Contractors who clear roadsides, hedges and railway banks fell small trees with the excavator they already have on site. They need a rotating hydraulic tree shear for machines of 2.5 to 6 t. It takes hold of a standing tree, cuts it off, keeps it in its grip and lays it on a pile, so that nobody stands under it with a saw.

It must turn either way without a stop. If a hose bursts, the tree must stay held. The shear works outdoors all year in rain, frost, mud and sawdust, on up to 100 stems a day, and is greased daily. The cutting edge must come off on site with hand tools.

It hangs on a CW10 quick coupler, which has two trunnions of 54 mm, 310 mm apart, and needs 310 mm clear between the plates that hook onto them. Dealers must be able to fit a mount for another coupler without welding. The excavator gives two double-acting oil circuits of up to 300 bar: one of 30 to 80 l/min and one of 25 l/min. It gives no electric supply.

We expect to sell 150 a year. The maker is a steel fabricator with a machine shop. It has no foundry and will not pay for tooling that serves this product alone.

| Target or limit | Value |
|---|---|
| Largest green stem | 210 mm |
| Thinnest single stem held | 75 mm |
| Mouth, between the tips | 670 mm |
| Tree held level and turned | 200 kg, its centre 3 m from the turning axis |
| Turning speed at 25 l/min | 19 degrees/s |
| Closing from fully open at 30 l/min | 5 s at most |
| Stump left on level ground | 100 mm at most |
| Mass with coupler mount | 330 kg at most |
| Upward knock on the cutting edge | 85 kN, no lasting bend |
| Factory cost | 7,000 euros at most |

---

## What the tree and the excavator do to the head

To fell, the head points forward and its turning axis lies level. Laying the tree over then takes 200 kg x 9.81 x 3 m = 5.9 kN m about that axis. The outer tines, about 300 mm apart, hold this as a couple of 20 kN.

An 85 kN knock on the edge acts 192 mm from the axis and tilts the rotator with 16.3 kN m. The third load is our own: full pressure with the jaws stalled on a stem.

## Cutting and holding with one oil circuit

One circuit turns the head, so the other must both grip and cut.

| Question | Chosen | Rejected, and why |
|---|---|---|
| Cut and hold | Two jaws pull the stem across a fixed blade and keep it | Sliding blade with a separate clamp: needs a third circuit |
| Thrust | Two cylinders of 100 mm bore, side by side | One of 141 mm has the same area, but its barrel hangs about 24 mm lower, into the stem's room |
| Jaw timing | Two links from the near jaw's crank to the far jaw | A cylinder per jaw: oil goes to the easier jaw first and the stem leaves the middle |
| Turning | Bought enclosed worm slew drive | Own gear ring and pinion: needs a brake and a housing of its own |
| Oil to the jaws | Swivel in the drive's bore | Looped hoses: they stop the turning |
| Structure | Welded plate | Castings: patterns for 150 a year, and no foundry |

The cost limit decides the last row and helps to decide the slew drive.

## Jaw force from a 95 mm crank

Two pistons give 2 x 7,854 mm2 x 30 N/mm2 = 471 kN, or at most 44.8 kN m on the 95 mm crank. I estimate 95 kN on a 210 mm stem before friction. Friction may leave 60 kN, or about 40 kN on rough bark. A larger bore does not fit: the barrels are 0.7 mm apart, with the forks for the links 1.2 mm beside them.

At 30 l/min the rods move 500,000 / 15,708 = 32 mm/s, so the 130 mm stroke takes 4.1 s.

The barrel's 7.15 mm wall sees 263 MPa of hoop stress at its valve's 350 bar, against 355 MPa for S355. On the return stroke each rod pulls 6,264 mm2 x 30 = 188 kN. The weakest section is the 30 mm relief behind its M33 x 2 thread: 707 mm2, which carries that at 266 MPa. This leaves out the piston's preload, about 180 kN from 1,200 N m; with it, the joint's strength and fatigue are still to be worked out.

## Two different axles

The near jaw turns on a plain 45 mm axle, with its bushes close to the frame plates. The far axle also carries the cylinders, whose thrust acts 57.5 mm either side of the middle. With support at the frame plates, 176 mm out, it bends with 235.6 kN x 118.5 mm = 28 kN m. A 45 mm axle would see over 3,000 MPa. A sleeve of 75 mm outside and 45 mm inside sees about 775 MPa. Hardened through to 45 HRC it yields near 1,250 MPa. It sits on a short drilled stub axle at each end, which saves mass.

## The blade and a short stump

The blade lies outside all the tines, 3.3 mm from the nearest, with its edge on the inner face. The front frame plate, axle bosses and flags lie below the cut. The flags' bolt heads reach furthest, so the stump can be 59 mm.

The blade's top butts against the front wall of the body. The 85 kN knock presses there with about 220 MPa on average, and the bolts need not carry it alone. Six plough bolts sit in open slots: with the nuts slack, the blade slides out downward. A bevel of 11.3 degrees keeps it slim, and a short 30 degree facet forms the edge.

Two toothed ribs above the stem give the jaws something to clamp against. Near and far tines lie in different planes and pass each other, so a thin stem is still pressed home.

## Turning: need against supply

A 125 cm3 motor at 140 bar gives 279 N m in theory and about 242 N m at its shaft. Through 61:1 at 40 % efficiency that is 5.9 kN m. A relief valve at 150 bar limits it to 6.3 kN m. The drive is rated 6.5 kN m out and 34 kN m tilting, and its worm locks itself.

At 25 l/min the motor turns at 200 rpm, which is 19.7 degrees/s at the head before leakage.

Fifteen M12 screws on a 264 mm circle join head and drive. Each takes 6,300 / 0.132 / 15 = 3.2 kN. Two dowels locate the head.

## Materials and processes

| Pieces | Material | Process, and what it asks of the shape |
|---|---|---|
| Coupler mount, bracket, body | S355 | Laser, hooks by plasma, welded; both rotator flanges start thicker and are faced after welding |
| Frame plates, tines, links and their lugs, ribs and their support, blade | Wear steel 450 HB | Laser; preheated where welded; bearing holes finished after welding |
| Pivot tube, cross tubes, cylinder eyes | 42CrMo4 | Turned or sawn, preheated, welded |
| Pins, axles, sleeve | 42CrMo4 | Turned, hardened, ground |
| Barrels and caps | S355 | Turned, welded, then honed |
| Swivel stem | C45 | Turned, drilled, ground, chromed |
| Swivel sleeve, glands | Ductile iron bar | Bored and grooved in one chucking |

Both frame plates share one drawing. The crank pin, link pins and axles all use 45 mm. Slew drive, motor, valves, bushes, seals, hoses and screws are bought.

## Oil, hoses and a burst

The supply hoses start in spiral guards and run on to the relief valves, and clamps hold three of the four. The jaw oil passes down two drillings in the fixed swivel stem and out through a sleeve that turns with the head. Four 1/4 inch hoses lead on to the cylinders. No hose lies tighter than 70 mm; their limits are 50 and 65 mm.

A counterbalance valve is bolted directly to each cylinder, so no hose lies between the valve and the oil that holds the grip. It relieves at 350 bar.

## Assembly and service

1. Weld, machine and paint the structures.
2. Bolt the swivel stem to the bracket and the bracket to the drive. Fit the motor, the sleeve and the body.
3. Bolt on the blade and frame plates.
4. Set the cylinders between the far jaw's hubs and push the axle sleeve through. Slide this group in and fit the stub axles.
5. Fit the near jaw, its axle and the crank pin.
6. Bolt on the coupler mount with eight M12, then lay the hoses.

Thirteen nipples take the grease.

## Check against the brief

| Target | Verdict |
|---|---|
| 210 mm green stem | To be tested; 95 kN before friction is an estimate. Missed in hard or frozen wood; see below |
| 75 mm stem held | Met: from 65 mm |
| 670 mm mouth | Met as drawn: 670 mm, without reserve; the tips must open wider by the welding tolerance |
| 200 kg at 3 m | Not shown: 6.3 kN m at 150 bar against 5.9; the 40 % efficiency is assumed and to be tested. If it is lower, the pressure must rise; the motor takes 175 bar |
| 19 degrees/s | Likely missed: 19.7 in theory, so leakage may take 3 % at most. Orbital motors usually lose more under load, so motor and ratio must be matched anew |
| Closing in 5 s | Met: 4.1 s |
| Stump 100 mm | Met: 59 mm |
| 330 kg | Met as drawn: 250 kg, and about 46 kg for the coupler mount; the changes may add 34 kg at most |
| 85 kN knock | Missed: corners of the body and bracket are expected to yield locally from about 50 kN. Wider radii and gussets, which add mass, must halve the stress there, as 50 / 85 = 59 % leaves no reserve; thicker walls and cheeks find no room |
| Grip after a burst hose | To be tested |
| Endless turning, other mounts, blade change | Met: the oil passes a swivel; eight M12 bolts hold the mount, six M12 nuts the blade |
| Coupler fit | Not shown: 310 mm between the hook plates is the bare need, so the drawing must allow for weld shrinkage |
| Jaw circuit at 80 l/min | Not shown: 19 m/s in the 9.5 mm hoses; loss and heat may call for larger lines or a flow limiter |
| Rain, frost, mud, sawdust | To be tested: the rods have wipers, but the jaw bearings rely on grease and may need seals |
| 100 stems a day | Missed by the estimate if every stem ends in a stall, and still to be tested; see below |
| 7,000 euros | Not costed, which must be done before release; served by welded plate, the bought drive and shared sizes |

Weak spots, of which I accept only the second:

- A hard or frozen stem of full size needs a second bite. The jaws let go of a half-cut tree for it, so cutting tests must set a smaller limit for such wood, which one bite severs; for green stems that misses the 210 mm, and the buyer must decide.
- Stems under 65 mm are held only in bundles.
- The weld beside the near jaw's middle tine is estimated to last 10,000 stalls at 300 bar. If every stem ends in one, that is 100 full days. It needs regular inspection, and lower pressure lengthens its life. A break could drop the tree, so the joint must be reshaped until a fatigue sum covers the shear's whole life at 100 stalls a day.
- If the front tines take the whole cut, the pivot tube comes within a few per cent of yield. The tube and the tines round it need a larger section, with the margin of the far axle's sleeve, 1,250 / 775 = 1.6.

The model that follows has none of these changes yet. They, the costing, the sum for the piston's joint, the cutting tests and the other tests in the table hold up release.

design.py (build123d, millimetres) builds the pieces and their assembly, and ends with product, the parts list, where each made piece names the folder of its shop programs. Its other words: bodies: what moves as one, the first standing still; joins: how the copies of a body hold; joints: a tree, each at 0 in the pose drawn; stops: copies that meet at the end of a range; loops: pins that close a linkage; couples: gears, screws, belts and cables; cables: drawn only; order: each copy with the way it comes from, and how far; show: about six seconds of the product at work; stands: false if it is held, hung or bolted down; mounted: what a wall, door or bench holds; part_of: the larger machine; carries: the load of its use; yearly: how many are made in a year; spec: the ratings, loads, sizes and flows of such a product; drives: what moves each axis; tools: tool points with their payload; unit: two parts of one bought reducer or screw. Part 1 of 3:

FILE: design.py
"""Rotating hydraulic tree shear: 210 mm cut, 670 mm opening, CW10 adapter."""

from math import acos, atan2, cos, degrees, hypot, pi, radians, sin, sqrt, tan

from build123d import *


def polar(radius, angle, centre=(0, 0)):
    return (centre[0] + radius * cos(radians(angle)), centre[1] + radius * sin(radians(angle)))


def mirrored(half):
    """The corners of a whole outline from those of its right half."""
    return [*half, *[(-x, *rest) for x, *rest in reversed(half) if x]]


# ---------------------------------------------------------------- stock plate, bar and threads
T5, T8, T10, T12, T16, T19, T25 = 4.76, 7.94, 9.53, 12.7, 15.88, 19.05, 25.4
BAR_25, BAR_48, BAR_57, BAR_70, BAR_76, BAR_95, BAR_114 = 25.4, 47.625, 57.15, 69.85, 76.2, 95.25, 114.3
# Threads: major diameter, pitch, tap drill.
M6, M8, M8_FINE, M10 = (6, 1, 5), (8, 1.25, 6.8), (8, 1, 7), (10, 1.5, 8.5)
M12, M16, M33_FINE = (12, 1.75, 10.2), (16, 2, 14), (33, 2, 31)
G14, G38 = (13.157, 1.337, 11.8), (16.662, 1.337, 15)  # pipe threads G1/4 and G3/8, ISO 228
CLEAR_M8, CLEAR_M10, CLEAR_M12, CLEAR_M16, SUNK_M8 = 9, 11, 13.5, 17.5, 17.92
FITTED_M12 = 13  # reamed for the shank of a fitted bolt, DIN 610
PLOUGH_HEAD, PLOUGH_NECK, PLOUGH_SLOT = 24.6, 12.3, 13  # an M12 plough bolt to DIN 608: its countersunk head, its square neck and the room for that
PLOUGH_SUNK = 2  # the head lies this far under the face that the tines and stems pass
PLOUGH_SINK = PLOUGH_HEAD + 2 * PLOUGH_SUNK
DRILL_POINT = 0.3  # height of a drill's cone, in diameters
WASHER_M10, WASHER_M12, WASHER_M16 = 2, 2.5, 3
WELD_PLAY = 0.3  # of a tube or bar in a cut hole
PIVOT_Z = 386  # the line of the jaw pivots, with the tips on the ground

# ---------------------------------------------------------------- adapter, to the CW10 coupler
ADAPTER_TILT, ADAPTER_Y, ADAPTER_Z = 12.5, 110, PIVOT_Z + 426
COUPLER_W, ADAPTER_L = 310, 615
MOUNT_CENTRE, MOUNT_R = 203, 100
ADAPTER_WINDOW_D = 160  # inside the bolt circle, under the back plate
MOUNT_HOLES = [polar(MOUNT_R, a, (0, MOUNT_CENTRE)) for a in range(0, 360, 45)]
SPARE_HOLES = [polar(r, a, (0, MOUNT_CENTRE)) for r in (130, 165) for a in range(0, 360, 45) if r < 150 or a % 180]
# Depth behind the plate's face, height along it, radius: wedge slot, lower seat, hook and ear.
# The horn over the lower seat stays 2 clear of a trunnion that swings in, 310 under the one in the hook.
HOOK = [(0, 0), (28, 0, 8), (42, 15), (78, 62, 6), (106, 50, 6), (92, 2, 4), (120, -8, 6), (160, 65, 6), (88, 96, 26),
        (92, 146, 24), (150, 150, 5), (165, 174, 8), (100, 222, 30), (97, 385, 20), (74, 418, 27), (90, 458, 27),
        (152, 448, 20), (172, 420, 4), (176, 468, 25), (150, 490, 30), (95, 507, 20), (82, 545, 20), (142, 600, 10),
        (116, 655, 15), (0, 652, 8)]
HOOK_SLOT = [(100, 597, 8), (70, 583, 8), (42, 628, 8), (72, 636, 8)]
RAIL_W, RAIL_FROM, RAIL_TO = 30, 162, 277
RIGHT_RAIL = (160, -13)  # on the adapter's face
THICK_HOSE, THIN_HOSE = 19, 14
CLAMP_COVER, CLAMP_SQUEEZE = 3, 0.6
# Hose clamps to DIN 3015-1, groups 3 and 2: place along the adapter, length, distance of the screws, height.
THICK_CLAMP, THIN_CLAMP = (242, 50, 33, 36), (187, 42, 26, 33)

# ---------------------------------------------------------------- slew drive, bought complete; heights from the worm's axis
DRIVE_Z = PIVOT_Z + 296
SLEW_RATIO, WORM_Y, WHEEL_R = 61, 183, 153
DRUM_R, DRUM_TOP, DRUM_STEP, DRUM_BOTTOM, DRUM_LEDGE = 171.5, 46, -12, -46, 1.5
PAD_R, PAD_TOP = 145, 65
DRAFT = tan(radians(1.5))
RING_BORE, RING_BOTTOM, RACE_R, RACE_W, RACE_PLAY = 145, -28, 111, 16, 0.05
RING_BOLT_R, RING_THREAD = 90, 28
RING_BOLT_ANGLES = [a + turn for turn in (0, 180) for a in range(-50, 51, 20)]
RING_BOLTS = [polar(RING_BOLT_R, a) for a in RING_BOLT_ANGLES]
RING_STUD_END, RING_STUD_L, RING_STUD_PLAIN = 24, 44, 6
WHEEL_FACE, WHEEL_BOTTOM, OUTPUT_R, SKIRT_R = 40, -41, 150, 160
GREASE_ROOM = [(104, 21), (160, 21), (160, 36), (135, 36), (135, 55), (104, 55)]
HEAD_BOLT_R, HEAD_THREAD = 132, 24
HEAD_BOLTS = [polar(HEAD_BOLT_R, 90 + k * 22.5) for k in range(1, 16)]  # none where the rear wall stands
HEAD_DOWELS = [polar(HEAD_BOLT_R, a) for a in (11.25, 191.25)]
DOWEL_D, DOWEL_L, DOWEL_IN, DOWEL_PRESS = 10, 24, 12, 0.03
CASE_FROM, CASE_TO, CASE_R, CASE_END = -153, 154, 45, 45
CASE_HALF, CASE_CORNER, CASE_APEX, CASE_CROWN = 65, 28, 48.3, 46
CASE_SCREWS = [(x, y) for x in (-51, 51) for y in (-21, 21)]
CASE_THREAD, CAP_T, CAP_SINK_D, CAP_SINK_H, CAP_RECESS = 20, 16, 14, 8.5, (52, 5)
WORM_JOURNAL, WORM_END_D, WORM_THREAD = 45, 30, 90
WORM_FROM, WORM_TO, WORM_HEX, WORM_HEX_L = -172, 144, 22, 7
RACE_NIPPLE = (20, 28)  # angle and height on the drum
MOTOR_PILOT, MOTOR_PILOT_H, MOTOR_BOLT_PITCH, MOTOR_THREAD = 82.55, 6, 106.4, 20  # SAE A two-bolt flange
MOTOR_FLANGE, MOTOR_D, MOTOR_L, MOTOR_SHAFT, MOTOR_SHAFT_L = 13, 82, 115, 25, 48
KEY = (8, 7, 28)  # DIN 6885
KEYWAY_TO, WORM_BORE_L = 15.8, 44
RELIEF = (76, 66, 30)  # valve block on the motor's end ports
RELIEF_SCREWS, RELIEF_PORTS = [(x, y) for x in (-22, 22) for y in (-22, 22)], [(-18, 0), (18, 0)]
RELIEF_RING, RELIEF_RECESS = (10, 2), (14.2, 1.5)  # an O-ring round each port

# ---------------------------------------------------------------- swivel
FLANGE_T = 16  # the bracket's flange as faced; what is left of the plate is its pilot in the slew drive
PILOT_D, PILOT_H = RING_BORE - 0.1, T19 - FLANGE_T
STEM_SEAT, STEM_TOP, STEM_END = PAD_TOP - PILOT_H, PAD_TOP + FLANGE_T + 1, -77
STEM_D, STEM_PLAY, STEM_NECK = 60, 0.05, 66
STEM_HEAD_D, STEM_HEAD_H = 100, 14
STEM_SCREWS = [polar(41, a) for a in range(45, 360, 90)]
STEM_PORT_X, STEM_CROSS_D = 17, 10
OIL_CLOSE, OIL_OPEN = -50, -26  # heights of the two ring grooves
OIL_WAYS = [(STEM_PORT_X, OIL_CLOSE), (-STEM_PORT_X, OIL_OPEN)]
OIL_GROOVE, STEM_WAIST = (66, 12), (58, 11, 16)  # the cross holes end in a waist with ramps, so that no seal passes their edges
SLEEVE_BORE, SLEEVE_TOP, SLEEVE_PLAY, SLEEVE_SEAT, SLEEVE_SPOT_D = STEM_D + 0.2, 1, 0.3, 44.5, 24
SLEEVE_SEALS, SEAL_GROOVE = (-62, -38, -14), (70, 5)
SLEEVE_GUIDES, SLEEVE_GUIDE_GROOVE = (-70.5, -5.5), (63, 6)
SLEEVE_PORTS = [(240, OIL_OPEN), (200, OIL_CLOSE), (160, OIL_OPEN), (120, OIL_CLOSE)]  # angle and height; two for each cylinder
TONGUE_W, TONGUE_FROM, TONGUE_PLAY = 15, 42, 0.5
RETAINER_D, RETAINER_SCREWS = 74, [(0, -18), (0, 18)]
SLEEVE_THREAD = 10

# ---------------------------------------------------------------- bracket
FLANGE_D = 316
FLANGE_TOP = DRIVE_Z + PAD_TOP + FLANGE_T
CHEEK_GAP, FOOT_Y, CHEEK_FRONT, CHEEK_TOP, CHEEK_BACK_TOP = 66, -150, -159, 409, 357
CHEEK_WINDOW = [(-103, 100, 25), (-65, 55, 15), (22, 55, 20), (45, 100, 30), (12, 275, 20), (-70, 285, 25), (-103, 245, 25)]
BACK_HALF, BACK_SIDE, BACK_NECK, BACK_FOOT = 118, 49, 46, 70
BACK_WINDOW_W, BACK_WINDOW_R, BACK_WINDOWS = 56, 12, [(50, 72), (MOUNT_CENTRE, 160)]  # between the cheeks: place along the adapter and length
FOOT_HALF, FOOT_TOP, FOOT_SHOULDER, FOOT_NECK = 83, 438, 340, 305
VALVE = (62, 102, 31)  # the jaws' relief valve between the cheeks
VALVE_H, VALVE_SCREWS = 228, [(-19, 0), (19, 0)]
VALVE_RAIL = (58, 40)
# Ports and the way their elbows point: two supply hoses below, two to the swivel above.
VALVE_PORTS = [(STEM_PORT_X, -37, 40), (-STEM_PORT_X, -37, 132), (STEM_PORT_X, 37, 270), (-STEM_PORT_X, 37, 270)]

# ---------------------------------------------------------------- head; heights from the line of the jaw pivots
PIVOT_X, HEAD_Y = 208, -27
AXLE_D, PIN_D, AXLE_SLEEVE_D, SHAFT_PLAY = 45, 45, 75, 0.05
# Distances from the head's middle plane.
FRAME_IN = 176
FRAME_OUT = FRAME_IN + T12
WALL_IN = FRAME_IN - T12
BOSS_OUT = FRAME_OUT + T16
THRUST = 1.5  # washers of 1, 1.5 or 2 are chosen to set the jaws' end play
TUBE_END = FRAME_IN - THRUST - 0.3
NEAR_OUT = 160  # leaves 3.3 between tine and blade
NEAR_IN = NEAR_OUT - T19
LINK_OUT = NEAR_IN - 0.8
LINK_IN = LINK_OUT - T16
CYLINDER_OFFSET = 57.5  # the barrels lie side by side; each one's axis passes between the two bushes of either eye
EYE_OFFSET, EYE_L, BASE_EYE_L, LINK_BUSH_L, SIDE_PLAY = 49, 78, 95, 25, 0.5
BASE_EYE_OFFSET = SIDE_PLAY + BASE_EYE_L / 2
BOSS_IN, HUB_IN = EYE_OFFSET + EYE_L / 2 + SIDE_PLAY, BASE_EYE_OFFSET + BASE_EYE_L / 2 + SIDE_PLAY
FAR_OUT = LINK_IN - SIDE_PLAY - T8  # the fork's inner lug lies on the far tine, between barrel and link
FAR_IN = FAR_OUT - T19
LUG_IN = LINK_IN + LINK_BUSH_L + SIDE_PLAY
LUG_OUT = LUG_IN + T8
AXLE_PROUD = 5
STUB_IN, STUB_RECESS = 50, (25, 44)  # the far jaw's sleeve sits on a stub axle at either end, drilled out short of the shear plane
FRAME_TOP, FRAME_TOP_HALF, FRAME_BOTTOM = 134, 86, -93
FRAME = [(FRAME_TOP_HALF, FRAME_TOP, 4), (-FRAME_TOP_HALF, FRAME_TOP, 4), (-262, 12, 38), (-192, FRAME_BOTTOM, 4), (-122, FRAME_BOTTOM, 30),
         (-58, -43, 40), (58, -43, 60), (130, FRAME_BOTTOM, 70), (213, FRAME_BOTTOM, 4), (261, 18, 38)]
WALL_BOLTS = [(-75, 104), (75, 104), (0, -13)]
SIDE_BOLTS = [(-75, 16), (75, 26), (-75, -22), (75, -22)]
CORNER_BOLTS = [(-149, -73), (195, -73)]
FRONT_BOLTS, REAR_BOLTS, BLADE_BOLTS = WALL_BOLTS + SIDE_BOLTS + CORNER_BOLTS, WALL_BOLTS + SIDE_BOLTS, SIDE_BOLTS + CORNER_BOLTS
FRAME_BOLT_L, FITTED_SHANK, PLOUGH_SHANK = 50, 24, 10
JIG_HOLES, JIG_HOLE_D = [(-75, -3), (75, 0)], 8
FLAG_ANGLE, FLAG_BOLT = 20, 55
BOSS_SHAPE, FLAG_SHAPE = (37, 17, 80), (33, 14, 74)  # the two radii and their distance
HEAD_FLANGE_D, HEAD_FLANGE_BORE, HEAD_FLANGE_T = 314, 170, 14.5  # as faced
BODY_TOP = DRIVE_Z + WHEEL_BOTTOM - HEAD_FLANGE_T - PIVOT_Z
BEND_AT, BEND_R, BEND_ANGLE, BEND_HALF = 124, 38, 27, 78
BLADE_TOP, TONGUE_HALF, TONGUE_END = 48, 48, -41  # the blade butts against the front wall
WALL_HALF = [(TONGUE_HALF, TONGUE_END, 4), (TONGUE_HALF, BLADE_TOP, 4), (82, BLADE_TOP, 4), (96, 92, 10), (96, 110, 8), (BEND_HALF, BEND_AT)]
NECK_HALF = [(BEND_HALF, 0), (54, 20, 12), (54, 84, 20), (58, 103)]  # along the slope, from the bend
NECK_NOTCH = (21, 14, 70)
REAR_WALL_HALF = [(98, -44, 8), (98, 20, 10), (80, 54, 10), (98, 92, 10), (98, 110, 8), (54, 162, 20), (50, BODY_TOP)]
REAR_WINDOW_HALF = [(50, 12, 20), (50, 124, 30)]
GUSSET_X, GUSSET_L, GUSSET_TOE, GUSSET_EDGE = 26, 110, -88, (-72, -84)
SUPPORT_W = 27  # it lies under the barrels and holds the two ribs apart, with room for a wall bolt's head between them
RIB_H, RIB_TOOTH, RIB_TEETH = 18, 3, 16
EAR_FOOT, EAR_TOP, EAR_DIP, EAR_H = 145, 155, 1.5, 45  # a rib dips under the links and rises outside them in two ears, which are welded to the walls
HUMP_FOOT, HUMP_TOP, HUMP_H, RIB_R = 44, 16, 23, 10  # it is deeper between the barrels
NOSE, NOSE_R = (5, -162), 110
LEFT_FLANK, RIGHT_FLANK = (10, 28, 12), (18, 22, 35)  # lean, length, radius of the bevel's run-out
EDGE_LAND, EDGE_ANGLE, EDGE_W, BEVEL_ANGLE = 0.2, 30, 4, 11.3
BLADE_HOLE, BLADE_HOLE_D = (0, -195), 13
BLADE_JIG_HOLES, BLADE_JIG_HOLE_D = [(-115, -45), (125, -45)], 6.6  # it is screwed down by these while its bevel is milled

# ---------------------------------------------------------------- jaws; about each one's own pivot
CRANK_R, CRANK_ANGLE = 95, 83
LINK_R, LINK_ANGLE = 100, 232
CRANK, LINK_PIN = polar(CRANK_R, CRANK_ANGLE), polar(LINK_R, LINK_ANGLE)
CRANK_END_R, COLLAR_D, END_WASHER_D = 48, 82, 54
# A tine's back runs to its chin and on to the tip; its edge runs from the tip to the root.
NEAR_BACK, NEAR_TIP = [(-45, -48), (52, -241), (196, -377)], (229, -386)
NEAR_EDGE = [(232, -380), (107, -234), (71, -105)]
FAR_BACK, FAR_TIP = [(57, -10), (-56, -277), (-198, -379)], (-235, -386)
# Straight from the tip, then hollow: the stem rises slowest where the cut is widest
FAR_EDGE = [(-237, -380), (-147, -301), (-91, -231), (-67, -135)]
FAR_FLARE, FAR_FLARE_R = (-94, -103), 60  # the edge runs out under the inner lug, so that no seam ends on it
FAR_ROOT, FAR_HEEL_ANGLE, PIN_ROOM_D = (0, -48), 20, 52  # the far tine stays under the barrel and clear of the link pin
CRADLE_R, CRADLE_GAP, CRADLE_ANGLE, LUG_R = 58, 82, 56, 45  # the lugs lie round two thirds of their hub
NEAR_BRACE, FAR_BRACE, BRACE_WALL = (27, -108), (-16, -142), 4.76
FAR_BRACE_D, FAR_BRACE_VENT = 63.5, 35  # the tine beside the blade takes most of the cut, and this tube passes a share of it to the rear link
BUSH_SEAT, HUB_SEAT, BUSH_PRESS = 55, 80, 0.05
PIVOT_BORE, TUBE_BORE, HUB_BORE = 50.8, 53.975, 76.2  # of the stock tubes that take them
TUBE_BUSH_L, EYE_BUSH_L, HUB_BUSH_L = 50, 35, 30
TUBE_NIPPLE = (72, 140)  # distance from the middle plane, angle
HUB_NIPPLE = 100
PIN_THREAD, CRANK_HOLE = 30, 45.24  # a 1 25/32 inch drill
PIN_FLAG_SHAPE, PIN_FLAG_SCREW, PIN_FLAG_ANGLE = (28, 14, 38), 37, 10
PIN_END_SCREWS, PIN_END_THREAD = [(0, -12), (0, 12)], 14
PIN_FLAG_SCREWS = [(PIN_FLAG_SCREW, 0), *PIN_END_SCREWS]
FLAG_SCREW = polar(PIN_FLAG_SCREW, PIN_FLAG_ANGLE, LINK_PIN)
PIN_NIPPLE_ROOM, GREASE_WAY_D = (20, 11), 5
NEAR_PIVOT, FAR_PIVOT = (-PIVOT_X, 0), (PIVOT_X, 0)
CRANK_AT, LINK_PIN_AT = polar(CRANK_R, CRANK_ANGLE, NEAR_PIVOT), polar(LINK_R, LINK_ANGLE, FAR_PIVOT)
LINK_L = hypot(LINK_PIN_AT[0] - CRANK_AT[0], LINK_PIN_AT[1] - CRANK_AT[1])
LINK_SLOPE = degrees(atan2(LINK_PIN_AT[1] - CRANK_AT[1], LINK_PIN_AT[0] - CRANK_AT[0]))
LINK_END_R, LINK_SPIGOT = 41, 62
LINK_CROWN, LINK_WAIST = (135, 83), (280, 44)
LINK_BELLY, LINK_EYE_R = 1, 47

# ---------------------------------------------------------------- cylinders; lengths from the base eye's centre
BORE, ROD_D, STROKE, SHORTEST = 100, 45, 130, 341
CYLINDER_L = hypot(PIVOT_X - CRANK_AT[0], CRANK_AT[1])
CYLINDER_SLOPE = degrees(atan2(CRANK_AT[1], PIVOT_X - CRANK_AT[0]))
EYE_FLAT, BASE_FLAT, BARREL_FROM, PISTON_HOME = 31.5, 44.5, 61, 66
CAP_PAD_D, CAP_BACK = 76, 49.5  # round the pad that carries its eye, the cap clears the far jaw's hub
WELD_ROOT, WELD_BEVEL = 1, 4  # the cap's seam is a V through the whole wall, backed by its spigot
PISTON_L, PISTON_NOSE, PISTON_NECK, NOSE_D = 52, 16, 12, 62  # nose and neck leave the ports open at the ends of the stroke
GUIDE_GROOVE, PISTON_GROOVE = (97, 19, 29), (89, 32, 36.15)  # diameter, from, to
# The piston is screwed onto the rod's M33 x 2 (ISO 4395) with 1200 N m and thread locker, against the shoulder, and a set screw locks it
PISTON_SEAT, ROD_RING_GROOVE = 42, (48.2, 46, 48.7)
ROD_RELIEF_D, ROD_RELIEF_W, ROD_RELIEF_R = 30, 5, 1.5
PISTON_PIN, PISTON_PIN_HOLES, PISTON_SCREW_L = (10, 8), [polar(40, a) for a in range(45, 360, 90)], 12
GLAND_AT = PISTON_HOME + PISTON_L + STROKE
GLAND_L, GLAND_RIM, GLAND_THREAD = 42, 5, (105, 2, 18, 33)  # M105 x 2
GLAND_RING_GROOVE, ROD_SEAL_GROOVE, WIPER_GROOVE = (95.2, 2, 7.4), (55, 22, 29.3), (53, 34, 39)
BACKUP_W = 1.4  # a back-up ring to ISO 3601-4 closes the gap behind the gland's O-ring
GLAND_PIN_HOLES = [(0, -42), (0, 42)]
BARREL_TO = GLAND_AT + GLAND_L - GLAND_RIM
PORTS, PORT_SEAT, PORT_SPOT_D, PORT_H, PORT_BEVEL, PORT_D = (78, GLAND_AT - PISTON_NECK / 2), 56.1, 19, 16, 4, 8
PISTON_AT = CYLINDER_L - SHORTEST + PISTON_HOME
ROD_L = SHORTEST - EYE_FLAT - PISTON_HOME - 1
# The holding valve on each base port, from its banjo bolt: along the barrel, across it, and its height
HOLDER_X, HOLDER_Y, HOLDER_H = (-15, 36), (-66, 16), 30
HOLDER_PORTS, HOLDER_THREAD, GALLERY_D = (0, -26, -52), 11, 7  # to the rod end, opening line, closing line

# ---------------------------------------------------------------- hoses and fittings
ELBOW_RISE, ELBOW_REACH, BEND_RISE, BEND_REACH, STRAIGHT_L, INLET_L = 19, 46, 20, 72, 52, 42
TUBE_D, TUBE_WALL, TUBE_REACH, TUBE_IN = 9.525, 1.6, 27, 14  # from the holding valve to the rod end, in cutting-ring fittings
TUBE_L = PORTS[1] - PORTS[0] - HOLDER_X[1] - 2 * (TUBE_REACH - TUBE_IN)
HOSE_BORE, CRIMP_L = {THICK_HOSE: 9.5, THIN_HOSE: 6.4}, 18
GUARD_BORE, GUARD_WALL, GUARD_PITCH, GUARD_GAP = THICK_HOSE + THIN_HOSE, 1.6, 24, 3
# The middle lines of the two hose bundles; heights from the adapter's lower edge.
LEFT_GUARD = [(-350, 55, 268), (-420, 55, 319), (-460, 55, 374), (-475, 55, 434), (-468, 55, 491), (-442, 55, 548), (-401, 55, 603), (-335, 55, 659)]
RIGHT_GUARD = [(298, 124, 241), (325, 135, 271), (344, 142, 328), (341, 142, 394), (334, 142, 488), (334, 142, 600), (358, 142, 713)]
# Places and headings that a supply hose passes after its guard, by side and size
HOSE_WAYS = {(1, THICK_HOSE): [(248, 74, 215, (-0.54, -0.84, -0.06)), (84, 13, 206, (-0.74, -0.58, -0.33))],
             (-1, THIN_HOSE): [(-60, 21, 152, (1, -0.2, -0.3)), (60, 18, 116, (1, 0.15, -0.3)), (200, 68, 74, (1, 0.65, -0.4))],
             (1, THIN_HOSE): [(238, 130, 125, (-0.05, 0.3, -1))]}
# The same for the four hoses from the swivel to the cylinders; heights from the line of the jaw pivots
HEAD_HOSE_WAYS = [(-13, -58, 167, (0.61, -0.06, -0.79)), (5, -29, 124, (0.98, -0.12, -0.16)), (-7, 51, 138, (0.89, 0.25, -0.37)), (10, 73, 133, (0.88, 0.29, -0.37))]


# ================================================================ shared shapes
def outline(corners):
    """A flat shape through corners (x, y) or (x, y, radius)."""
    with BuildSketch() as shape:
        Polygon(*[corner[:2] for corner in corners], align=None)
        for x, y, *radius in corners:
            if radius:
                fillet(shape.vertices().sort_by_distance((x, y, 0))[0], radius[0])
    return shape.sketch


def teardrop(big, small, length):
    angle = degrees(acos((big - small) / length))
    with BuildSketch() as shape:
        with BuildLine():
            head = ThreePointArc(polar(big, angle), (-big, 0), polar(big, -angle))
            tail = ThreePointArc(polar(small, -angle, (length, 0)), (length + small, 0), polar(small, angle, (length, 0)))
            Line(head @ 1, tail @ 0)
            Line(tail @ 1, head @ 0)
        make_face()
    return shape.sketch


def chamfered(corners):
    """The points of a turned contour; a corner (r, z, size) is chamfered."""
    points = []
    for before, (r, z, *size), after in zip(corners[-1:] + corners[:-1], corners, corners[1:] + corners[:1]):
        for other in (before, after) if size else ():
            share = size[0] / hypot(other[0] - r, other[1] - z)
            points.append((r + (other[0] - r) * share, z + (other[1] - z) * share))
        if not size:
            points.append((r, z))
    return points


def section(corners):
    """Half the section of a round piece, to be revolved about z."""
    with BuildSketch(Plane.XZ) as half:
        Polygon(*chamfered(corners), align=None)
    return half.sketch


def ring_section(bore, outside, start, end, edge=0.5):
    return section([(bore / 2, start, edge), (outside / 2, start, edge), (outside / 2, end, edge), (bore / 2, end, edge)])


def drill_depth(thread, depth):
    """A blind tapped hole is drilled three pitches deeper than its thread."""
    return depth + 3 * thread[1]


def drilled(d, depth):
    with BuildPart() as hole:
        revolve(section([(0, 0), (d / 2, 0), (d / 2, -depth), (0, -depth - DRILL_POINT * d)]), Axis.Z)
    return hole.part


def tapped(thread, depth, deep=None):
    with BuildPart() as hole:
        add(drilled(thread[2], deep or drill_depth(thread, depth)))
        Cylinder(thread[0] / 2, depth, align=BELOW)
    return hole.part


def facing(origin, normal):
    return Plane(origin, z_dir=normal).location


ABOVE, BELOW = (Align.CENTER, Align.CENTER, Align.MIN), (Align.CENTER, Align.CENTER, Align.MAX)
FLIP = Rot(180, 0, 0)


# ================================================================ adapter
def make_adapter_plate():
    with BuildPart() as plate:
        with BuildSketch():
            Rectangle(COUPLER_W, ADAPTER_L, align=(Align.CENTER, Align.MIN))
        extrude(amount=T12)
        with Locations(*MOUNT_HOLES):
            Hole(CLEAR_M12 / 2)
        with Locations(*SPARE_HOLES):
            Hole(CLEAR_M16 / 2)
        with Locations((0, MOUNT_CENTRE)):
            Hole(ADAPTER_WINDOW_D / 2)
    return plate.part


def make_hook_plate():
    with BuildPart() as hook:
        with BuildSketch():
            add(outline(HOOK))
            add(outline(HOOK_SLOT), mode=Mode.SUBTRACT)
        extrude(amount=T25)
    return hook.part


RAIL_HOLES = [(0, at + side * pitch / 2) for at, _, pitch, _ in (THICK_CLAMP, THIN_CLAMP) for side in (-1, 1)]


def make_clamp_rail():
    with BuildPart() as rail:
        with BuildSketch():
            with Locations((0, (RAIL_FROM + RAIL_TO) / 2)):
                RectangleRounded(RAIL_W, RAIL_TO - RAIL_FROM, 3)
        extrude(amount=T10)
        with Locations(*RAIL_HOLES):
            Hole(M6[0] / 2)
    return rail.part


# ================================================================ bracket
def back_face(height):
    """Where the back plate's front face lies, at a height above the bracket's flange."""
    tilt = radians(ADAPTER_TILT)
    return (ADAPTER_Y - T19 / cos(tilt) - (FLANGE_TOP + height - ADAPTER_Z) * tan(tilt), height)


def make_bracket_flange():
    with BuildPart() as flange:
        Cylinder(FLANGE_D / 2, FLANGE_T, align=ABOVE)
        Cylinder(PILOT_D / 2, PILOT_H, align=BELOW)
        Hole(STEM_NECK / 2)
        with Locations(*RING_BOLTS):
            Hole(CLEAR_M16 / 2)
        with Locations(*STEM_SCREWS):
            Hole(M8[0] / 2)
    return flange.part


def make_back_plate():
    foot = (FLANGE_TOP - ADAPTER_Z + T19 * sin(radians(ADAPTER_TILT))) / cos(radians(ADAPTER_TILT))
    half = [(BACK_FOOT, foot), (BACK_FOOT, foot + 8, 4), (BACK_NECK, foot + 36, 10), (BACK_NECK, MOUNT_CENTRE - BACK_HALF - 3, 10),
            (BACK_HALF, MOUNT_CENTRE - BACK_SIDE, 6), (BACK_HALF, MOUNT_CENTRE + BACK_SIDE, 6), (BACK_SIDE, MOUNT_CENTRE + BACK_HALF, 6)]
    with BuildPart() as plate:
        with BuildSketch():
            add(outline(mirrored(half)))
            for at, length in BACK_WINDOWS:
                with Locations((0, at)):
                    RectangleRounded(BACK_WINDOW_W, length, BACK_WINDOW_R, mode=Mode.SUBTRACT)
        extrude(amount=T19)
        with Locations(*MOUNT_HOLES):
            Hole(CLEAR_M12 / 2)
    return plate.part


def make_cheek():
    # The arch at its foot bridges the flange; the horn passes through the foot plate.
    corners = [back_face(0), back_face(CHEEK_BACK_TOP), (-105, 338, 15), (-132, CHEEK_TOP, 5), (CHEEK_FRONT, CHEEK_TOP), (CHEEK_FRONT, 20, 20),
               (FOOT_Y - 2, 0), (-98, 0), (-122, 36, 8), (52, 32, 20), (74, 14, 10), (74, 0)]
    with BuildPart() as cheek:
        with BuildSketch():
            add(outline(corners))
            add(outline(CHEEK_WINDOW), mode=Mode.SUBTRACT)
        extrude(amount=T10)
    return cheek.part


def make_foot_plate():
    slot_in, slot_out = CHEEK_GAP / 2 - 0.1, CHEEK_GAP / 2 + T10 + 0.2
    half = [(12, 46, 5), (15, 0), (slot_in, 0), (slot_in, CHEEK_TOP), (slot_out, CHEEK_TOP), (slot_out, FOOT_NECK), (slot_out + 7, FOOT_NECK, 3),
            (FOOT_HALF, FOOT_SHOULDER, 6), (FOOT_HALF, FOOT_TOP, 3)]
    with BuildPart() as foot:
        extrude(outline(mirrored(half)), T10)
    return foot.part


def make_valve_rail():
    with BuildPart() as rail:
        with BuildSketch():
            RectangleRounded(*VALVE_RAIL, 3)
        extrude(amount=T10)
        with Locations(*VALVE_SCREWS):
            Hole(M8[0] / 2)
    return rail.part


# ================================================================ slew drive, bought complete
def case_section():
    return outline(mirrored([(0, -CASE_APEX, CASE_CROWN), (CASE_HALF - 1, -CASE_CORNER, 5), (CASE_HALF, DRUM_STEP), (CASE_HALF - 1, CASE_CORNER, 5), (0, CASE_APEX, CASE_CROWN)]))


def wheel_section(play, room):
    """The output ring, grown by its play at the race and by its room elsewhere."""
    bore, race, half = RACE_R - room, RACE_R - RACE_W / 2 - play, WHEEL_FACE / 2 + room
    return section([(bore, WHEEL_BOTTOM), (OUTPUT_R + room, WHEEL_BOTTOM), (OUTPUT_R + room, -half), (WHEEL_R + room, -half), (WHEEL_R + room, half), (bore, half),
                    (bore, RACE_W / 2 + play), (race, RACE_W / 2 + play), (race, -RACE_W / 2 - play), (bore, -RACE_W / 2 - play)])


def worm_section(play, room):
    """The worm, grown by its play at the journals and by its room at the thread."""
    end, journal, tip, half = WORM_END_D / 2 + play, WORM_JOURNAL / 2 + play, WORM_Y - WHEEL_R - 0.5 + room, WORM_THREAD / 2 + play
    return section([(0, WORM_FROM), (end, WORM_FROM), (end, CASE_FROM + 1 - play), (journal, CASE_FROM + 1 - play), (journal, -half), (tip, -half), (tip, half), (journal, half),
                    (journal, WORM_TO + 4 * room), (0, WORM_TO + 4 * room)])


WORM_AXIS = Plane((0, WORM_Y, 0), (0, -1, 0), (1, 0, 0)).location
CAP_FACE = Plane((CASE_FROM, WORM_Y, 0), (0, -1, 0), (-1, 0, 0)).location
MOTOR_FACE = Plane((CASE_TO, WORM_Y, 0), (0, 1, 0), (1, 0, 0)).location
MOTOR_BOLTS = [(-MOTOR_BOLT_PITCH / 2, 0), (MOTOR_BOLT_PITCH / 2, 0)]
# One grease nipple feeds the worm and one the race
DRIVE_NIPPLES = [facing((0, WORM_Y + CASE_R, 0), (0, 1, 0)), Rot(0, 0, RACE_NIPPLE[0]) * facing((DRUM_R + 1, 0, RACE_NIPPLE[1]), (1, 0, 0))]
HOUSING_HOLES = [*[(Pos(x, y, PAD_TOP), M16, RING_THREAD) for x, y in RING_BOLTS], *[(CAP_FACE * Pos(at), M8, CASE_THREAD) for at in CASE_SCREWS],
                 *[(MOTOR_FACE * Pos(at), M12, MOTOR_THREAD) for at in MOTOR_BOLTS], *[(place, M8_FINE, 8) for place in DRIVE_NIPPLES]]
WHEEL_HOLES = [(Pos(x, y, WHEEL_BOTTOM) * FLIP, M12, HEAD_THREAD) for x, y in HEAD_BOLTS]


def make_slew_housing():
    skirt = DRUM_R + DRUM_LEDGE
    with BuildPart() as housing:
        with BuildSketch(Plane.XZ):
            add(outline([(RING_BORE / 2, RING_BOTTOM), (RACE_R + 1, RING_BOTTOM), (RACE_R + 1, WHEEL_BOTTOM + 3), (SKIRT_R, WHEEL_BOTTOM + 3), (SKIRT_R, DRUM_BOTTOM),
                         (skirt - DRAFT * (DRUM_STEP - DRUM_BOTTOM), DRUM_BOTTOM, 3), (skirt, DRUM_STEP), (DRUM_R, DRUM_STEP + DRUM_LEDGE),
                         (DRUM_R - DRAFT * (DRUM_TOP - DRUM_STEP), DRUM_TOP, 4), (PAD_R, DRUM_TOP, 3), (PAD_R - DRAFT * (PAD_TOP - DRUM_TOP), PAD_TOP),
                         (RING_BORE / 2 + 1, PAD_TOP), (RING_BORE / 2, PAD_TOP - 1)]))
        revolve(axis=Axis.Z)
        with BuildSketch(Plane.YZ):
            with Locations((WORM_Y, 0)):
                add(outline(mirrored([(CASE_R - 1, -CASE_R, 32), (CASE_R, DRUM_STEP), (CASE_R - 1.5, CASE_R, 43)])))
        extrude(amount=CASE_TO - CASE_END / 2, both=True)
        with BuildSketch(Plane(CAP_FACE), Plane(MOTOR_FACE)):
            add(case_section())
        extrude(amount=-CASE_END)
        with Locations(DRIVE_NIPPLES[1]):
            Cylinder(8, 5, align=BELOW)
        revolve(wheel_section(RACE_PLAY, 1) + section(GREASE_ROOM), Axis.Z, mode=Mode.SUBTRACT)
        with Locations((0, 0, WHEEL_BOTTOM + 3)):
            Cylinder(SKIRT_R, CASE_R, align=BELOW, mode=Mode.SUBTRACT)
        revolve(WORM_AXIS * worm_section(RACE_PLAY, 1), Axis((0, WORM_Y, 0), (1, 0, 0)), mode=Mode.SUBTRACT)
        with Locations(MOTOR_FACE):
            Cylinder(MOTOR_PILOT / 2, MOTOR_PILOT_H + 1, align=BELOW, mode=Mode.SUBTRACT)
        for place, size, depth in HOUSING_HOLES:
            add(place * tapped(size, depth), mode=Mode.SUBTRACT)
    return housing.part


def make_worm_wheel():  # the output ring
    with BuildPart() as wheel:
        revolve(wheel_section(0, 0), Axis.Z)
        for place, size, depth in WHEEL_HOLES:
            add(place * tapped(size, depth), mode=Mode.SUBTRACT)
        with Locations(*[Pos(x, y, WHEEL_BOTTOM) * FLIP for x, y in HEAD_DOWELS]):
            add(drilled(DOWEL_D - DOWEL_PRESS, DOWEL_IN + 1), mode=Mode.SUBTRACT)
    return wheel.part


def make_worm():
    with BuildPart() as worm:
        revolve(worm_section(0, 0), Axis.Z)
        with Locations((0, 0, WORM_TO)):
            Cylinder(MOTOR_SHAFT / 2, WORM_BORE_L, align=BELOW, mode=Mode.SUBTRACT)
            Box(KEYWAY_TO, KEY[0], WORM_BORE_L, align=(Align.MIN, Align.CENTER, Align.MAX), mode=Mode.SUBTRACT)
        with BuildSketch(Plane.XY.offset(WORM_FROM)):
            Circle(WORM_END_D)
            RegularPolygon(WORM_HEX / 2, 6, major_radius=False, mode=Mode.SUBTRACT)
        extrude(amount=WORM_HEX_L, mode=Mode.SUBTRACT)
    return worm.part


def make_end_cap():
    with BuildPart() as cap:
        extrude(case_section(), CAP_T)
        with Locations((0, 0, CAP_T)):
            CounterBoreHole(WORM_END_D / 2 + RACE_PLAY, CAP_RECESS[0] / 2, CAP_RECESS[1])
        with Locations(*[(x, y, CAP_T) for x, y in CASE_SCREWS]):
            CounterBoreHole(CLEAR_M8 / 2, CAP_SINK_D / 2, CAP_SINK_H)
    return cap.part


# ================================================================ swivel
STEM_R, STEM_NECK_R = (STEM_D - STEM_PLAY) / 2, (STEM_NECK - STEM_PLAY) / 2
STEM = [(0, STEM_END), (STEM_R - 1, STEM_END), (STEM_R, STEM_END + 3), (STEM_R, SLEEVE_TOP + SLEEVE_PLAY),
        (STEM_NECK / 2, SLEEVE_TOP + SLEEVE_PLAY, 0.5), (STEM_NECK / 2, STEM_SEAT - STEM_HEAD_H), (STEM_HEAD_D / 2, STEM_SEAT - STEM_HEAD_H, 1), (STEM_HEAD_D / 2, STEM_SEAT, 1),
        (STEM_NECK_R, STEM_SEAT), (STEM_NECK_R, STEM_TOP, 1), (0, STEM_TOP)]
STEM_WAISTS = [[(STEM_R, z - STEM_WAIST[2] / 2), (STEM_WAIST[0] / 2, z - STEM_WAIST[1] / 2), (STEM_WAIST[0] / 2, z + STEM_WAIST[1] / 2), (STEM_R, z + STEM_WAIST[2] / 2)]
               for z in (OIL_CLOSE, OIL_OPEN)]
STEM_PORT_THREAD, STEM_PAST, RETAINER_THREAD = 14, 6, 14


def make_swivel_stem():
    with BuildPart() as stem:
        revolve(section(STEM[:3] + STEM_WAISTS[0] + STEM_WAISTS[1] + STEM[3:]), Axis.Z)
        for x, height in OIL_WAYS:
            with Locations((x, 0, STEM_TOP)):
                add(tapped(G38, STEM_PORT_THREAD, STEM_TOP - height + STEM_PAST), mode=Mode.SUBTRACT)
            with Locations(facing((x, 0, height), (x, 0, 0))):
                Cylinder(STEM_CROSS_D / 2, STEM_D, align=ABOVE, mode=Mode.SUBTRACT)
        with Locations(*STEM_SCREWS):
            Hole(CLEAR_M8 / 2)
        with Locations(*[Pos(x, y, STEM_END) * FLIP for x, y in RETAINER_SCREWS]):
            add(tapped(M8, RETAINER_THREAD), mode=Mode.SUBTRACT)
    return stem.part


SLEEVE_END = STEM_END + SLEEVE_PLAY
SLEEVE = [(SLEEVE_BORE / 2, SLEEVE_END, 0.5), (BAR_95 / 2, SLEEVE_END, 1), (BAR_95 / 2, SLEEVE_TOP, 1), (SLEEVE_BORE / 2, SLEEVE_TOP, 0.5)]
SLEEVE_GROOVES = [(*size, z) for size, heights in ((OIL_GROOVE, (OIL_CLOSE, OIL_OPEN)), (SEAL_GROOVE, SLEEVE_SEALS), (SLEEVE_GUIDE_GROOVE, SLEEVE_GUIDES)) for z in heights]
SLEEVE_SEATS = [Pos(0, 0, z) * Rot(0, 0, angle) * Pos(SLEEVE_SEAT, 0) * Rot(0, 90, 0) for angle, z in SLEEVE_PORTS]
SLEEVE_PORT_L = SLEEVE_SEAT - STEM_WAIST[0] / 2


def make_swivel_sleeve():
    with BuildPart() as sleeve:
        revolve(section(SLEEVE), Axis.Z)
        for d, width, z in SLEEVE_GROOVES:
            with Locations((0, 0, z)):
                Cylinder(d / 2, width, mode=Mode.SUBTRACT)
        with PolarLocations(TONGUE_FROM - TONGUE_PLAY, 2, 90):
            Box(BAR_95, TONGUE_W + 2 * TONGUE_PLAY, -3 * STEM_END, align=(Align.MIN, Align.CENTER, Align.CENTER), mode=Mode.SUBTRACT)
        with Locations(*SLEEVE_SEATS):
            Cylinder(SLEEVE_SPOT_D / 2, SLEEVE_THREAD, align=ABOVE, mode=Mode.SUBTRACT)
            add(tapped(G14, SLEEVE_THREAD, SLEEVE_PORT_L), mode=Mode.SUBTRACT)
    return sleeve.part


def make_sleeve_retainer():
    with BuildPart() as retainer:
        Cylinder(RETAINER_D / 2, T5, align=ABOVE)
        with Locations(*RETAINER_SCREWS):
            Hole(CLEAR_M8 / 2)
    return retainer.part


# ================================================================ body and frame
def make_head_flange():
    with BuildPart() as flange:
        with BuildSketch():
            Circle(HEAD_FLANGE_D / 2)
            Circle(HEAD_FLANGE_BORE / 2, mode=Mode.SUBTRACT)
            with PolarLocations(0, 2):  # two tongues take the swivel's sleeve along without a side load
                add(outline(mirrored([(TONGUE_W / 2, TONGUE_FROM, 1), (TONGUE_W / 2, HEAD_FLANGE_BORE / 2 + 5)])))
        extrude(amount=HEAD_FLANGE_T)
        with Locations(*HEAD_BOLTS):
            Hole(CLEAR_M12 / 2)
        with Locations(*HEAD_DOWELS):
            Hole(DOWEL_D / 2)
    return flange.part


BEND_END = (BEND_AT + BEND_R * sin(radians(BEND_ANGLE)), BEND_R * (cos(radians(BEND_ANGLE)) - 1))  # on the inner face
NECK_L = (BODY_TOP - BEND_END[0]) / cos(radians(BEND_ANGLE))


def neck_corners(length):
    """The right half of the front wall's slope; the notch leaves room for a flange bolt."""
    wide, narrow, floor = NECK_NOTCH
    return [*NECK_HALF, (NECK_HALF[-1][0], length), (wide, length), (narrow, floor, 4)]


def make_front_wall():
    slope = Plane((0, *BEND_END), (1, 0, 0), (0, sin(radians(BEND_ANGLE)), cos(radians(BEND_ANGLE))))
    with BuildPart() as wall:
        extrude(outline(mirrored(WALL_HALF)), T12)
        revolve(wall.faces().sort_by(Axis.Y)[-1], Axis((0, BEND_AT, -BEND_R), (-1, 0, 0)), BEND_ANGLE)
        with BuildSketch(slope):
            add(outline(mirrored(neck_corners(NECK_L + 1))))
        extrude(amount=T12)
        split(bisect_by=Plane((0, BODY_TOP, 0), z_dir=(0, -1, 0)))
        with Locations(*WALL_BOLTS):
            Hole(FITTED_M12 / 2)
    return wall.part


def countersink():
    """The seat of a plough bolt's head, in a face at z = 0 that looks down."""
    with BuildPart() as seat:
        Cone(PLOUGH_SINK / 2, 0, PLOUGH_SINK / 2, align=ABOVE)
    return seat.part


def rear_wall_outline():
    with BuildSketch() as shape:
        add(outline(mirrored(REAR_WALL_HALF)))
        add(outline(mirrored(REAR_WINDOW_HALF)), mode=Mode.SUBTRACT)
        with Locations(*SIDE_BOLTS):
            RectangleRounded(PLOUGH_SLOT, PLOUGH_SLOT, 0.5, mode=Mode.SUBTRACT)
    return shape.sketch


def make_rear_wall():
    with BuildPart() as wall:
        extrude(rear_wall_outline(), T12)
        with Locations(*WALL_BOLTS):
            Hole(FITTED_M12 / 2)
        with Locations(*[Pos(x, y, T12) * FLIP for x, y in SIDE_BOLTS]):
            add(countersink(), mode=Mode.SUBTRACT)
    return wall.part


def make_gusset():
    heel = (HEAD_Y - WALL_IN - BEND_END[1] + NECK_L * sin(radians(BEND_ANGLE)), 0)
    low = polar(GUSSET_L, 270 - BEND_ANGLE, heel)
    with BuildPart() as gusset:
        extrude(outline([polar(10, 270 - BEND_ANGLE, heel), low, (*polar(14, -BEND_ANGLE, low), 4), (*GUSSET_EDGE, 12), (GUSSET_EDGE[0], -24, 12), (GUSSET_TOE, 0), (heel[0] + 10, 0)]), T10)
    return gusset.part


def make_trunk_support():
    with BuildPart() as support:
        Box(SUPPORT_W, 2 * WALL_IN, T10, align=ABOVE)
    return support.part


def make_grip_rib():  # bites into the clamped stem and carries its load from wall to wall
    pitch = 2 * NEAR_OUT / RIB_TEETH
    tooth = [(-pitch / 2, RIB_TOOTH - RIB_H), (-1, -RIB_H), (1, -RIB_H)]
    teeth = [(x + (k + 0.5) * pitch - NEAR_OUT, y) for k in range(RIB_TEETH) for x, y in tooth]
    back = [(WALL_IN, 0), (WALL_IN, EAR_H), (EAR_TOP, EAR_H), (EAR_FOOT, T10 - EAR_DIP, RIB_R), (HUMP_FOOT, T10, RIB_R), (HUMP_TOP, HUMP_H, RIB_R)]
    with BuildPart() as rib:
        extrude(outline([*teeth, (NEAR_OUT, RIB_TOOTH - RIB_H), *mirrored(back)]), T16)
    return rib.part


def make_frame_plate():
    with BuildPart() as plate:
        extrude(outline(FRAME), T12)
        with Locations(NEAR_PIVOT, FAR_PIVOT):
            Hole(AXLE_D / 2)
        with Locations(*FRONT_BOLTS):
            Hole(FITTED_M12 / 2)
        with Locations(*JIG_HOLES):
            Hole(JIG_HOLE_D / 2)
    return plate.part


def make_axle_boss():
    with BuildPart() as boss:
        extrude(teardrop(*BOSS_SHAPE), T16)
        Hole(AXLE_D / 2)
        with Locations((FLAG_BOLT, 0)):
            Hole(M10[0] / 2)
    return boss.part


def make_axle_flag():
    with BuildPart() as flag:
        extrude(teardrop(*FLAG_SHAPE), T10)
        Hole((AXLE_D + WELD_PLAY) / 2)
        with Locations((FLAG_BOLT, 0)):
            Hole(CLEAR_M10 / 2)
    return flag.part


AXLE_R, AXLE_L = (AXLE_D - SHAFT_PLAY) / 2, 2 * BOSS_OUT + T10 + AXLE_PROUD
AXLE = [(0, 0), (AXLE_R, 0, 2), (AXLE_R, AXLE_L, 1), (0, AXLE_L)]

def make_axle():
    with BuildPart() as axle:
        revolve(section(AXLE), Axis.Z)
    return axle.part


STUB_FROM = FRAME_IN - STUB_IN
STUB_L = BOSS_OUT + T10 + AXLE_PROUD - STUB_FROM
STUB_AXLE = [(0, 0), (AXLE_R, 0, 2), (AXLE_R, STUB_L, 1), (0, STUB_L)]


def make_stub_axle():
    with BuildPart() as stub:
        revolve(section(STUB_AXLE), Axis.Z)
        add(FLIP * drilled(*STUB_RECESS), mode=Mode.SUBTRACT)
    return stub.part


AXLE_SLEEVE_R, AXLE_SLEEVE_END = (AXLE_SLEEVE_D - SHAFT_PLAY) / 2, FRAME_IN - 0.2
AXLE_SLEEVE = [(AXLE_D / 2, -AXLE_SLEEVE_END, 1), (AXLE_SLEEVE_R, -AXLE_SLEEVE_END, 1), (AXLE_SLEEVE_R, AXLE_SLEEVE_END, 1), (AXLE_D / 2, AXLE_SLEEVE_END, 1)]


def make_axle_sleeve():  # hardened through; it carries the cylinders' thrust from frame plate to frame plate
    with BuildPart() as sleeve:
        revolve(section(AXLE_SLEEVE), Axis.Z)
    return sleeve.part


def blade_edge():
    """The cutting edge from its left run-out round the nose to its right one; the steel lies to its left."""
    (left, left_l, left_r), (right, right_l, right_r) = LEFT_FLANK, RIGHT_FLANK
    left_foot, right_foot = polar(NOSE_R, 180 + left, NOSE), polar(NOSE_R, -right, NOSE)
    left_top, right_top = polar(left_l, 90 + left, left_foot), polar(right_l, 90 - right, right_foot)
    left_centre, right_centre = polar(left_r, 180 + left, left_top), polar(right_r, -right, right_top)
    left_out, right_out = polar(left_r, 90, left_centre), polar(right_r, 90, right_centre)
    with BuildLine() as edge:
        Line((-2 * NOSE_R, left_out[1]), left_out)
        RadiusArc(left_out, left_top, left_r)
        Line(left_top, left_foot)
        ThreePointArc(left_foot, polar(NOSE_R, 270, NOSE), right_foot)
        Line(right_foot, right_top)
        RadiusArc(right_top, right_out, right_r)
        Line(right_out, (2.2 * NOSE_R, right_out[1]))
    return edge.wire()


def blade_outline():
    (left, _, _), (right, right_l, _) = LEFT_FLANK, RIGHT_FLANK
    left_foot, right_foot = polar(NOSE_R, 180 + left, NOSE), polar(NOSE_R, -right, NOSE)
    slot, floor, lobe = TONGUE_HALF + WELD_PLAY, TONGUE_END - WELD_PLAY, FRAME_BOTTOM + 1
    corners = [right_foot, (*polar(right_l + 18, 90 - right, right_foot), 60), (192, lobe - 4, 20), (213, lobe, 6), (215, -54, 10), (172, -48, 15), (100, BLADE_TOP, 10),
               (slot + 5, BLADE_TOP), (slot, BLADE_TOP - 5), (slot, floor, 3), (-slot, floor, 3), (-slot, BLADE_TOP - 5), (-slot - 5, BLADE_TOP), (-75, BLADE_TOP), (-75, 32), (-90, 32, 4), (-110, -8, 20),
               (-171, -52, 10), (-171, lobe, 10), (*polar((lobe - left_foot[1]) / cos(radians(left)), 90 + left, left_foot), 6), left_foot]
    with BuildSketch() as shape:
        add(outline(corners))
        with BuildLine():
            ThreePointArc(left_foot, polar(NOSE_R, 270, NOSE), right_foot)
            Line(right_foot, left_foot)
        make_face()
        with Locations(*SIDE_BOLTS[2:], *CORNER_BOLTS):  # open slots: with its six nuts slack, the blade slides out downward
            add(outline(mirrored([(PLOUGH_SLOT / 2, -PLOUGH_SLOT / 2, 0.5), (PLOUGH_SLOT / 2, BLADE_TOP - FRAME_BOTTOM)])), mode=Mode.SUBTRACT)
    return shape.sketch


BEVEL_START = EDGE_LAND + EDGE_W * (tan(radians(EDGE_ANGLE)) - tan(radians(BEVEL_ANGLE)))  # where the wide bevel would meet the edge


def make_blade():
    edge = blade_edge()
    start = min((edge @ 0, edge @ 1), key=lambda point: point.X)
    reach = (T12 + 0.5 - BEVEL_START) / tan(radians(BEVEL_ANGLE))
    with BuildPart() as blade:
        extrude(blade_outline(), T12)
        with BuildSketch(Plane(start, (0, 1, 0), (1, 0, 0))):
            # The short facet that forms the edge
            Polygon((-2, EDGE_LAND - 2 * tan(radians(EDGE_ANGLE))), (EDGE_W, EDGE_LAND + EDGE_W * tan(radians(EDGE_ANGLE))), (reach, T12 + 0.5), (-2, T12 + 0.5), align=None)
        sweep(path=edge, mode=Mode.SUBTRACT)
        with Locations(BLADE_HOLE):
            Hole(BLADE_HOLE_D / 2)
        with Locations(*BLADE_JIG_HOLES):
            Hole(BLADE_JIG_HOLE_D / 2)
        with Locations(*BLADE_BOLTS):
            add(countersink(), mode=Mode.SUBTRACT)
    return blade.part


# ================================================================ jaws and links
def tine_curves(back, tip, edge):
    """The back, chin, blunt tip and edge of a tine."""
    with BuildLine() as curves:
        spine = ThreePointArc(*back)
        TangentArc(back[-1], tip, tangent=spine % 1)
        Line(tip, edge[0])
        if len(edge) > 3:
            Line(*edge[:2])
        ThreePointArc(*edge[-3:])
    return curves.line


def make_near_tine():
    front, back = polar(CRANK_END_R, 8, CRANK), polar(CRANK_END_R, 176, CRANK)
    with BuildPart() as tine:
        with BuildSketch():
            with BuildLine():
                add(tine_curves(NEAR_BACK, NEAR_TIP, NEAR_EDGE))
                Line(NEAR_EDGE[-1], front)
                ThreePointArc(front, polar(CRANK_END_R, 90, CRANK), back)
                Polyline(back, (-CRANK_END_R, 0), NEAR_BACK[0])
            make_face()
        extrude(amount=T19)
        Hole((BAR_76 + WELD_PLAY) / 2)
        with Locations(CRANK):
            Hole(CRANK_HOLE / 2)
    return tine.part


def make_far_tine():
    with BuildPart() as tine:
        with BuildSketch() as shape:
            with BuildLine():
                add(tine_curves(FAR_BACK, FAR_TIP, FAR_EDGE))
                root = Polyline(FAR_EDGE[-1], FAR_FLARE, LINK_PIN, FAR_ROOT, (0, 0), polar(CRADLE_R, FAR_HEEL_ANGLE))
                RadiusArc(root @ 1, FAR_BACK[0], CRADLE_R)
            make_face()
            fillet(shape.vertices().sort_by_distance((*FAR_EDGE[-1], 0))[0], FAR_FLARE_R)
            Circle((BAR_95 + WELD_PLAY) / 2, mode=Mode.SUBTRACT)
            with Locations(LINK_PIN):
                Circle(PIN_ROOM_D / 2, mode=Mode.SUBTRACT)
        extrude(amount=T19)
        with Locations(FAR_BRACE):  # the brace is open at both ends
            Hole(FAR_BRACE_VENT / 2)
    return tine.part


def make_link_lug():  # two of them form a fork for the link
    with BuildPart() as lug:
        with BuildSketch():
            add(teardrop(CRADLE_R, LUG_R, LINK_R), rotation=LINK_ANGLE)
            Circle((BAR_95 + WELD_PLAY) / 2, mode=Mode.SUBTRACT)
            with Locations(Rot(0, 0, CRADLE_ANGLE)):
                Rectangle(2 * CRADLE_R, CRADLE_GAP, align=(Align.MIN, Align.CENTER), mode=Mode.SUBTRACT)
        extrude(amount=T8)
        with Locations(LINK_PIN):
            Hole(PIN_D / 2)
        with Locations(FLAG_SCREW):
            Hole(M8[0] / 2)
    return lug.part


def make_pin_flag():  # screwed to the link pin's end and to the lug
    with BuildPart() as flag:
        extrude(teardrop(*PIN_FLAG_SHAPE), T5)
        with Locations(*[(x, y, T5) for x, y in PIN_FLAG_SCREWS]):
            CounterSinkHole(CLEAR_M8 / 2, SUNK_M8 / 2, counter_sink_angle=90)
    return flag.part


def make_washer_blank(outside, bore, thickness):
    with BuildPart() as washer:
        Cylinder(outside / 2, thickness, align=ABOVE)
        Hole(bore / 2)
    return washer.part


def make_crank_collar():
    return make_washer_blank(COLLAR_D, END_WASHER_D + 3, T5)


def make_end_washer():
    return make_washer_blank(END_WASHER_D, CLEAR_M16, T5)


NEAR_BRACE_L, FAR_BRACE_L = NEAR_IN - T19 / 2, 2 * FAR_IN


def make_near_brace():
    return make_washer_blank(BAR_57, BAR_57 - 2 * BRACE_WALL, NEAR_BRACE_L)


def make_far_brace():
    return make_washer_blank(FAR_BRACE_D, FAR_BRACE_D - 2 * BRACE_WALL, FAR_BRACE_L)


def greased(corners, z, angle=90):
    """A turned sleeve with a tapped hole for its grease nipple."""
    with BuildPart() as sleeve:
        revolve(section(corners), Axis.Z)
        with Locations(Pos(0, 0, z) * Rot(0, 0, angle) * Rot(0, 90, 0)):
            Cylinder(M8_FINE[0] / 2, BAR_70, align=ABOVE, mode=Mode.SUBTRACT)
    return sleeve.part


def sleeve_corners(bore, outside, start, end):
    return [(bore / 2, start, 0.5), (outside / 2, start, 1), (outside / 2, end, 1), (bore / 2, end, 0.5)]


PIVOT_TUBE = [*sleeve_corners(BUSH_SEAT, BAR_76, -TUBE_END, TUBE_END),
              (BUSH_SEAT / 2, TUBE_END - TUBE_BUSH_L), (PIVOT_BORE / 2, TUBE_END - TUBE_BUSH_L), (PIVOT_BORE / 2, TUBE_BUSH_L - TUBE_END), (BUSH_SEAT / 2, TUBE_BUSH_L - TUBE_END)]
HUB = sleeve_corners(HUB_SEAT, BAR_95, HUB_IN, TUBE_END)
HUB_NIPPLE_AT = (LINK_IN + LUG_IN) / 2
LINK_BOSS = [(BUSH_SEAT / 2, BOSS_IN, 0.5), (BAR_70 / 2, BOSS_IN, 1), (BAR_70 / 2, LINK_IN, 1), (LINK_SPIGOT / 2, LINK_IN), (LINK_SPIGOT / 2, LINK_OUT, 1), (BUSH_SEAT / 2, LINK_OUT, 0.5)]
BOSS_NIPPLE_AT = (BOSS_IN + LINK_OUT) / 2
EYE, BASE_EYE = sleeve_corners(BUSH_SEAT, BAR_70, -EYE_L / 2, EYE_L / 2), sleeve_corners(HUB_SEAT, BAR_95, -BASE_EYE_L / 2, BASE_EYE_L / 2)


def make_pivot_tube():
    return greased(PIVOT_TUBE, *TUBE_NIPPLE)


def make_hub():
    return greased(HUB, HUB_NIPPLE_AT)


def make_link_boss():
    return greased(LINK_BOSS, BOSS_NIPPLE_AT)


PIN_R, LINK_PIN_L = (PIN_D - SHAFT_PLAY) / 2, LUG_OUT - FAR_OUT
CRANK_PIN = [(0, -NEAR_OUT), (PIN_R, -NEAR_OUT, 1.5), (PIN_R, NEAR_OUT, 1.5), (0, NEAR_OUT)]
LINK_PIN_SHAPE = [(0, 0), (PIN_R, 0, 1.5), (PIN_R, LINK_PIN_L, 0.5), (0, LINK_PIN_L)]
GREASE_WAY_AT, NIPPLE_THREAD = T8 + SIDE_PLAY + LINK_BUSH_L / 2, 7.2
GREASE_WAY_L = GREASE_WAY_AT + GREASE_WAY_D - PIN_NIPPLE_ROOM[1]


def make_crank_pin():
    with BuildPart() as pin:
        revolve(section(CRANK_PIN), Axis.Z)
        with Locations(Pos(0, 0, NEAR_OUT), Pos(0, 0, -NEAR_OUT) * FLIP):
            add(tapped(M16, PIN_THREAD), mode=Mode.SUBTRACT)
    return pin.part
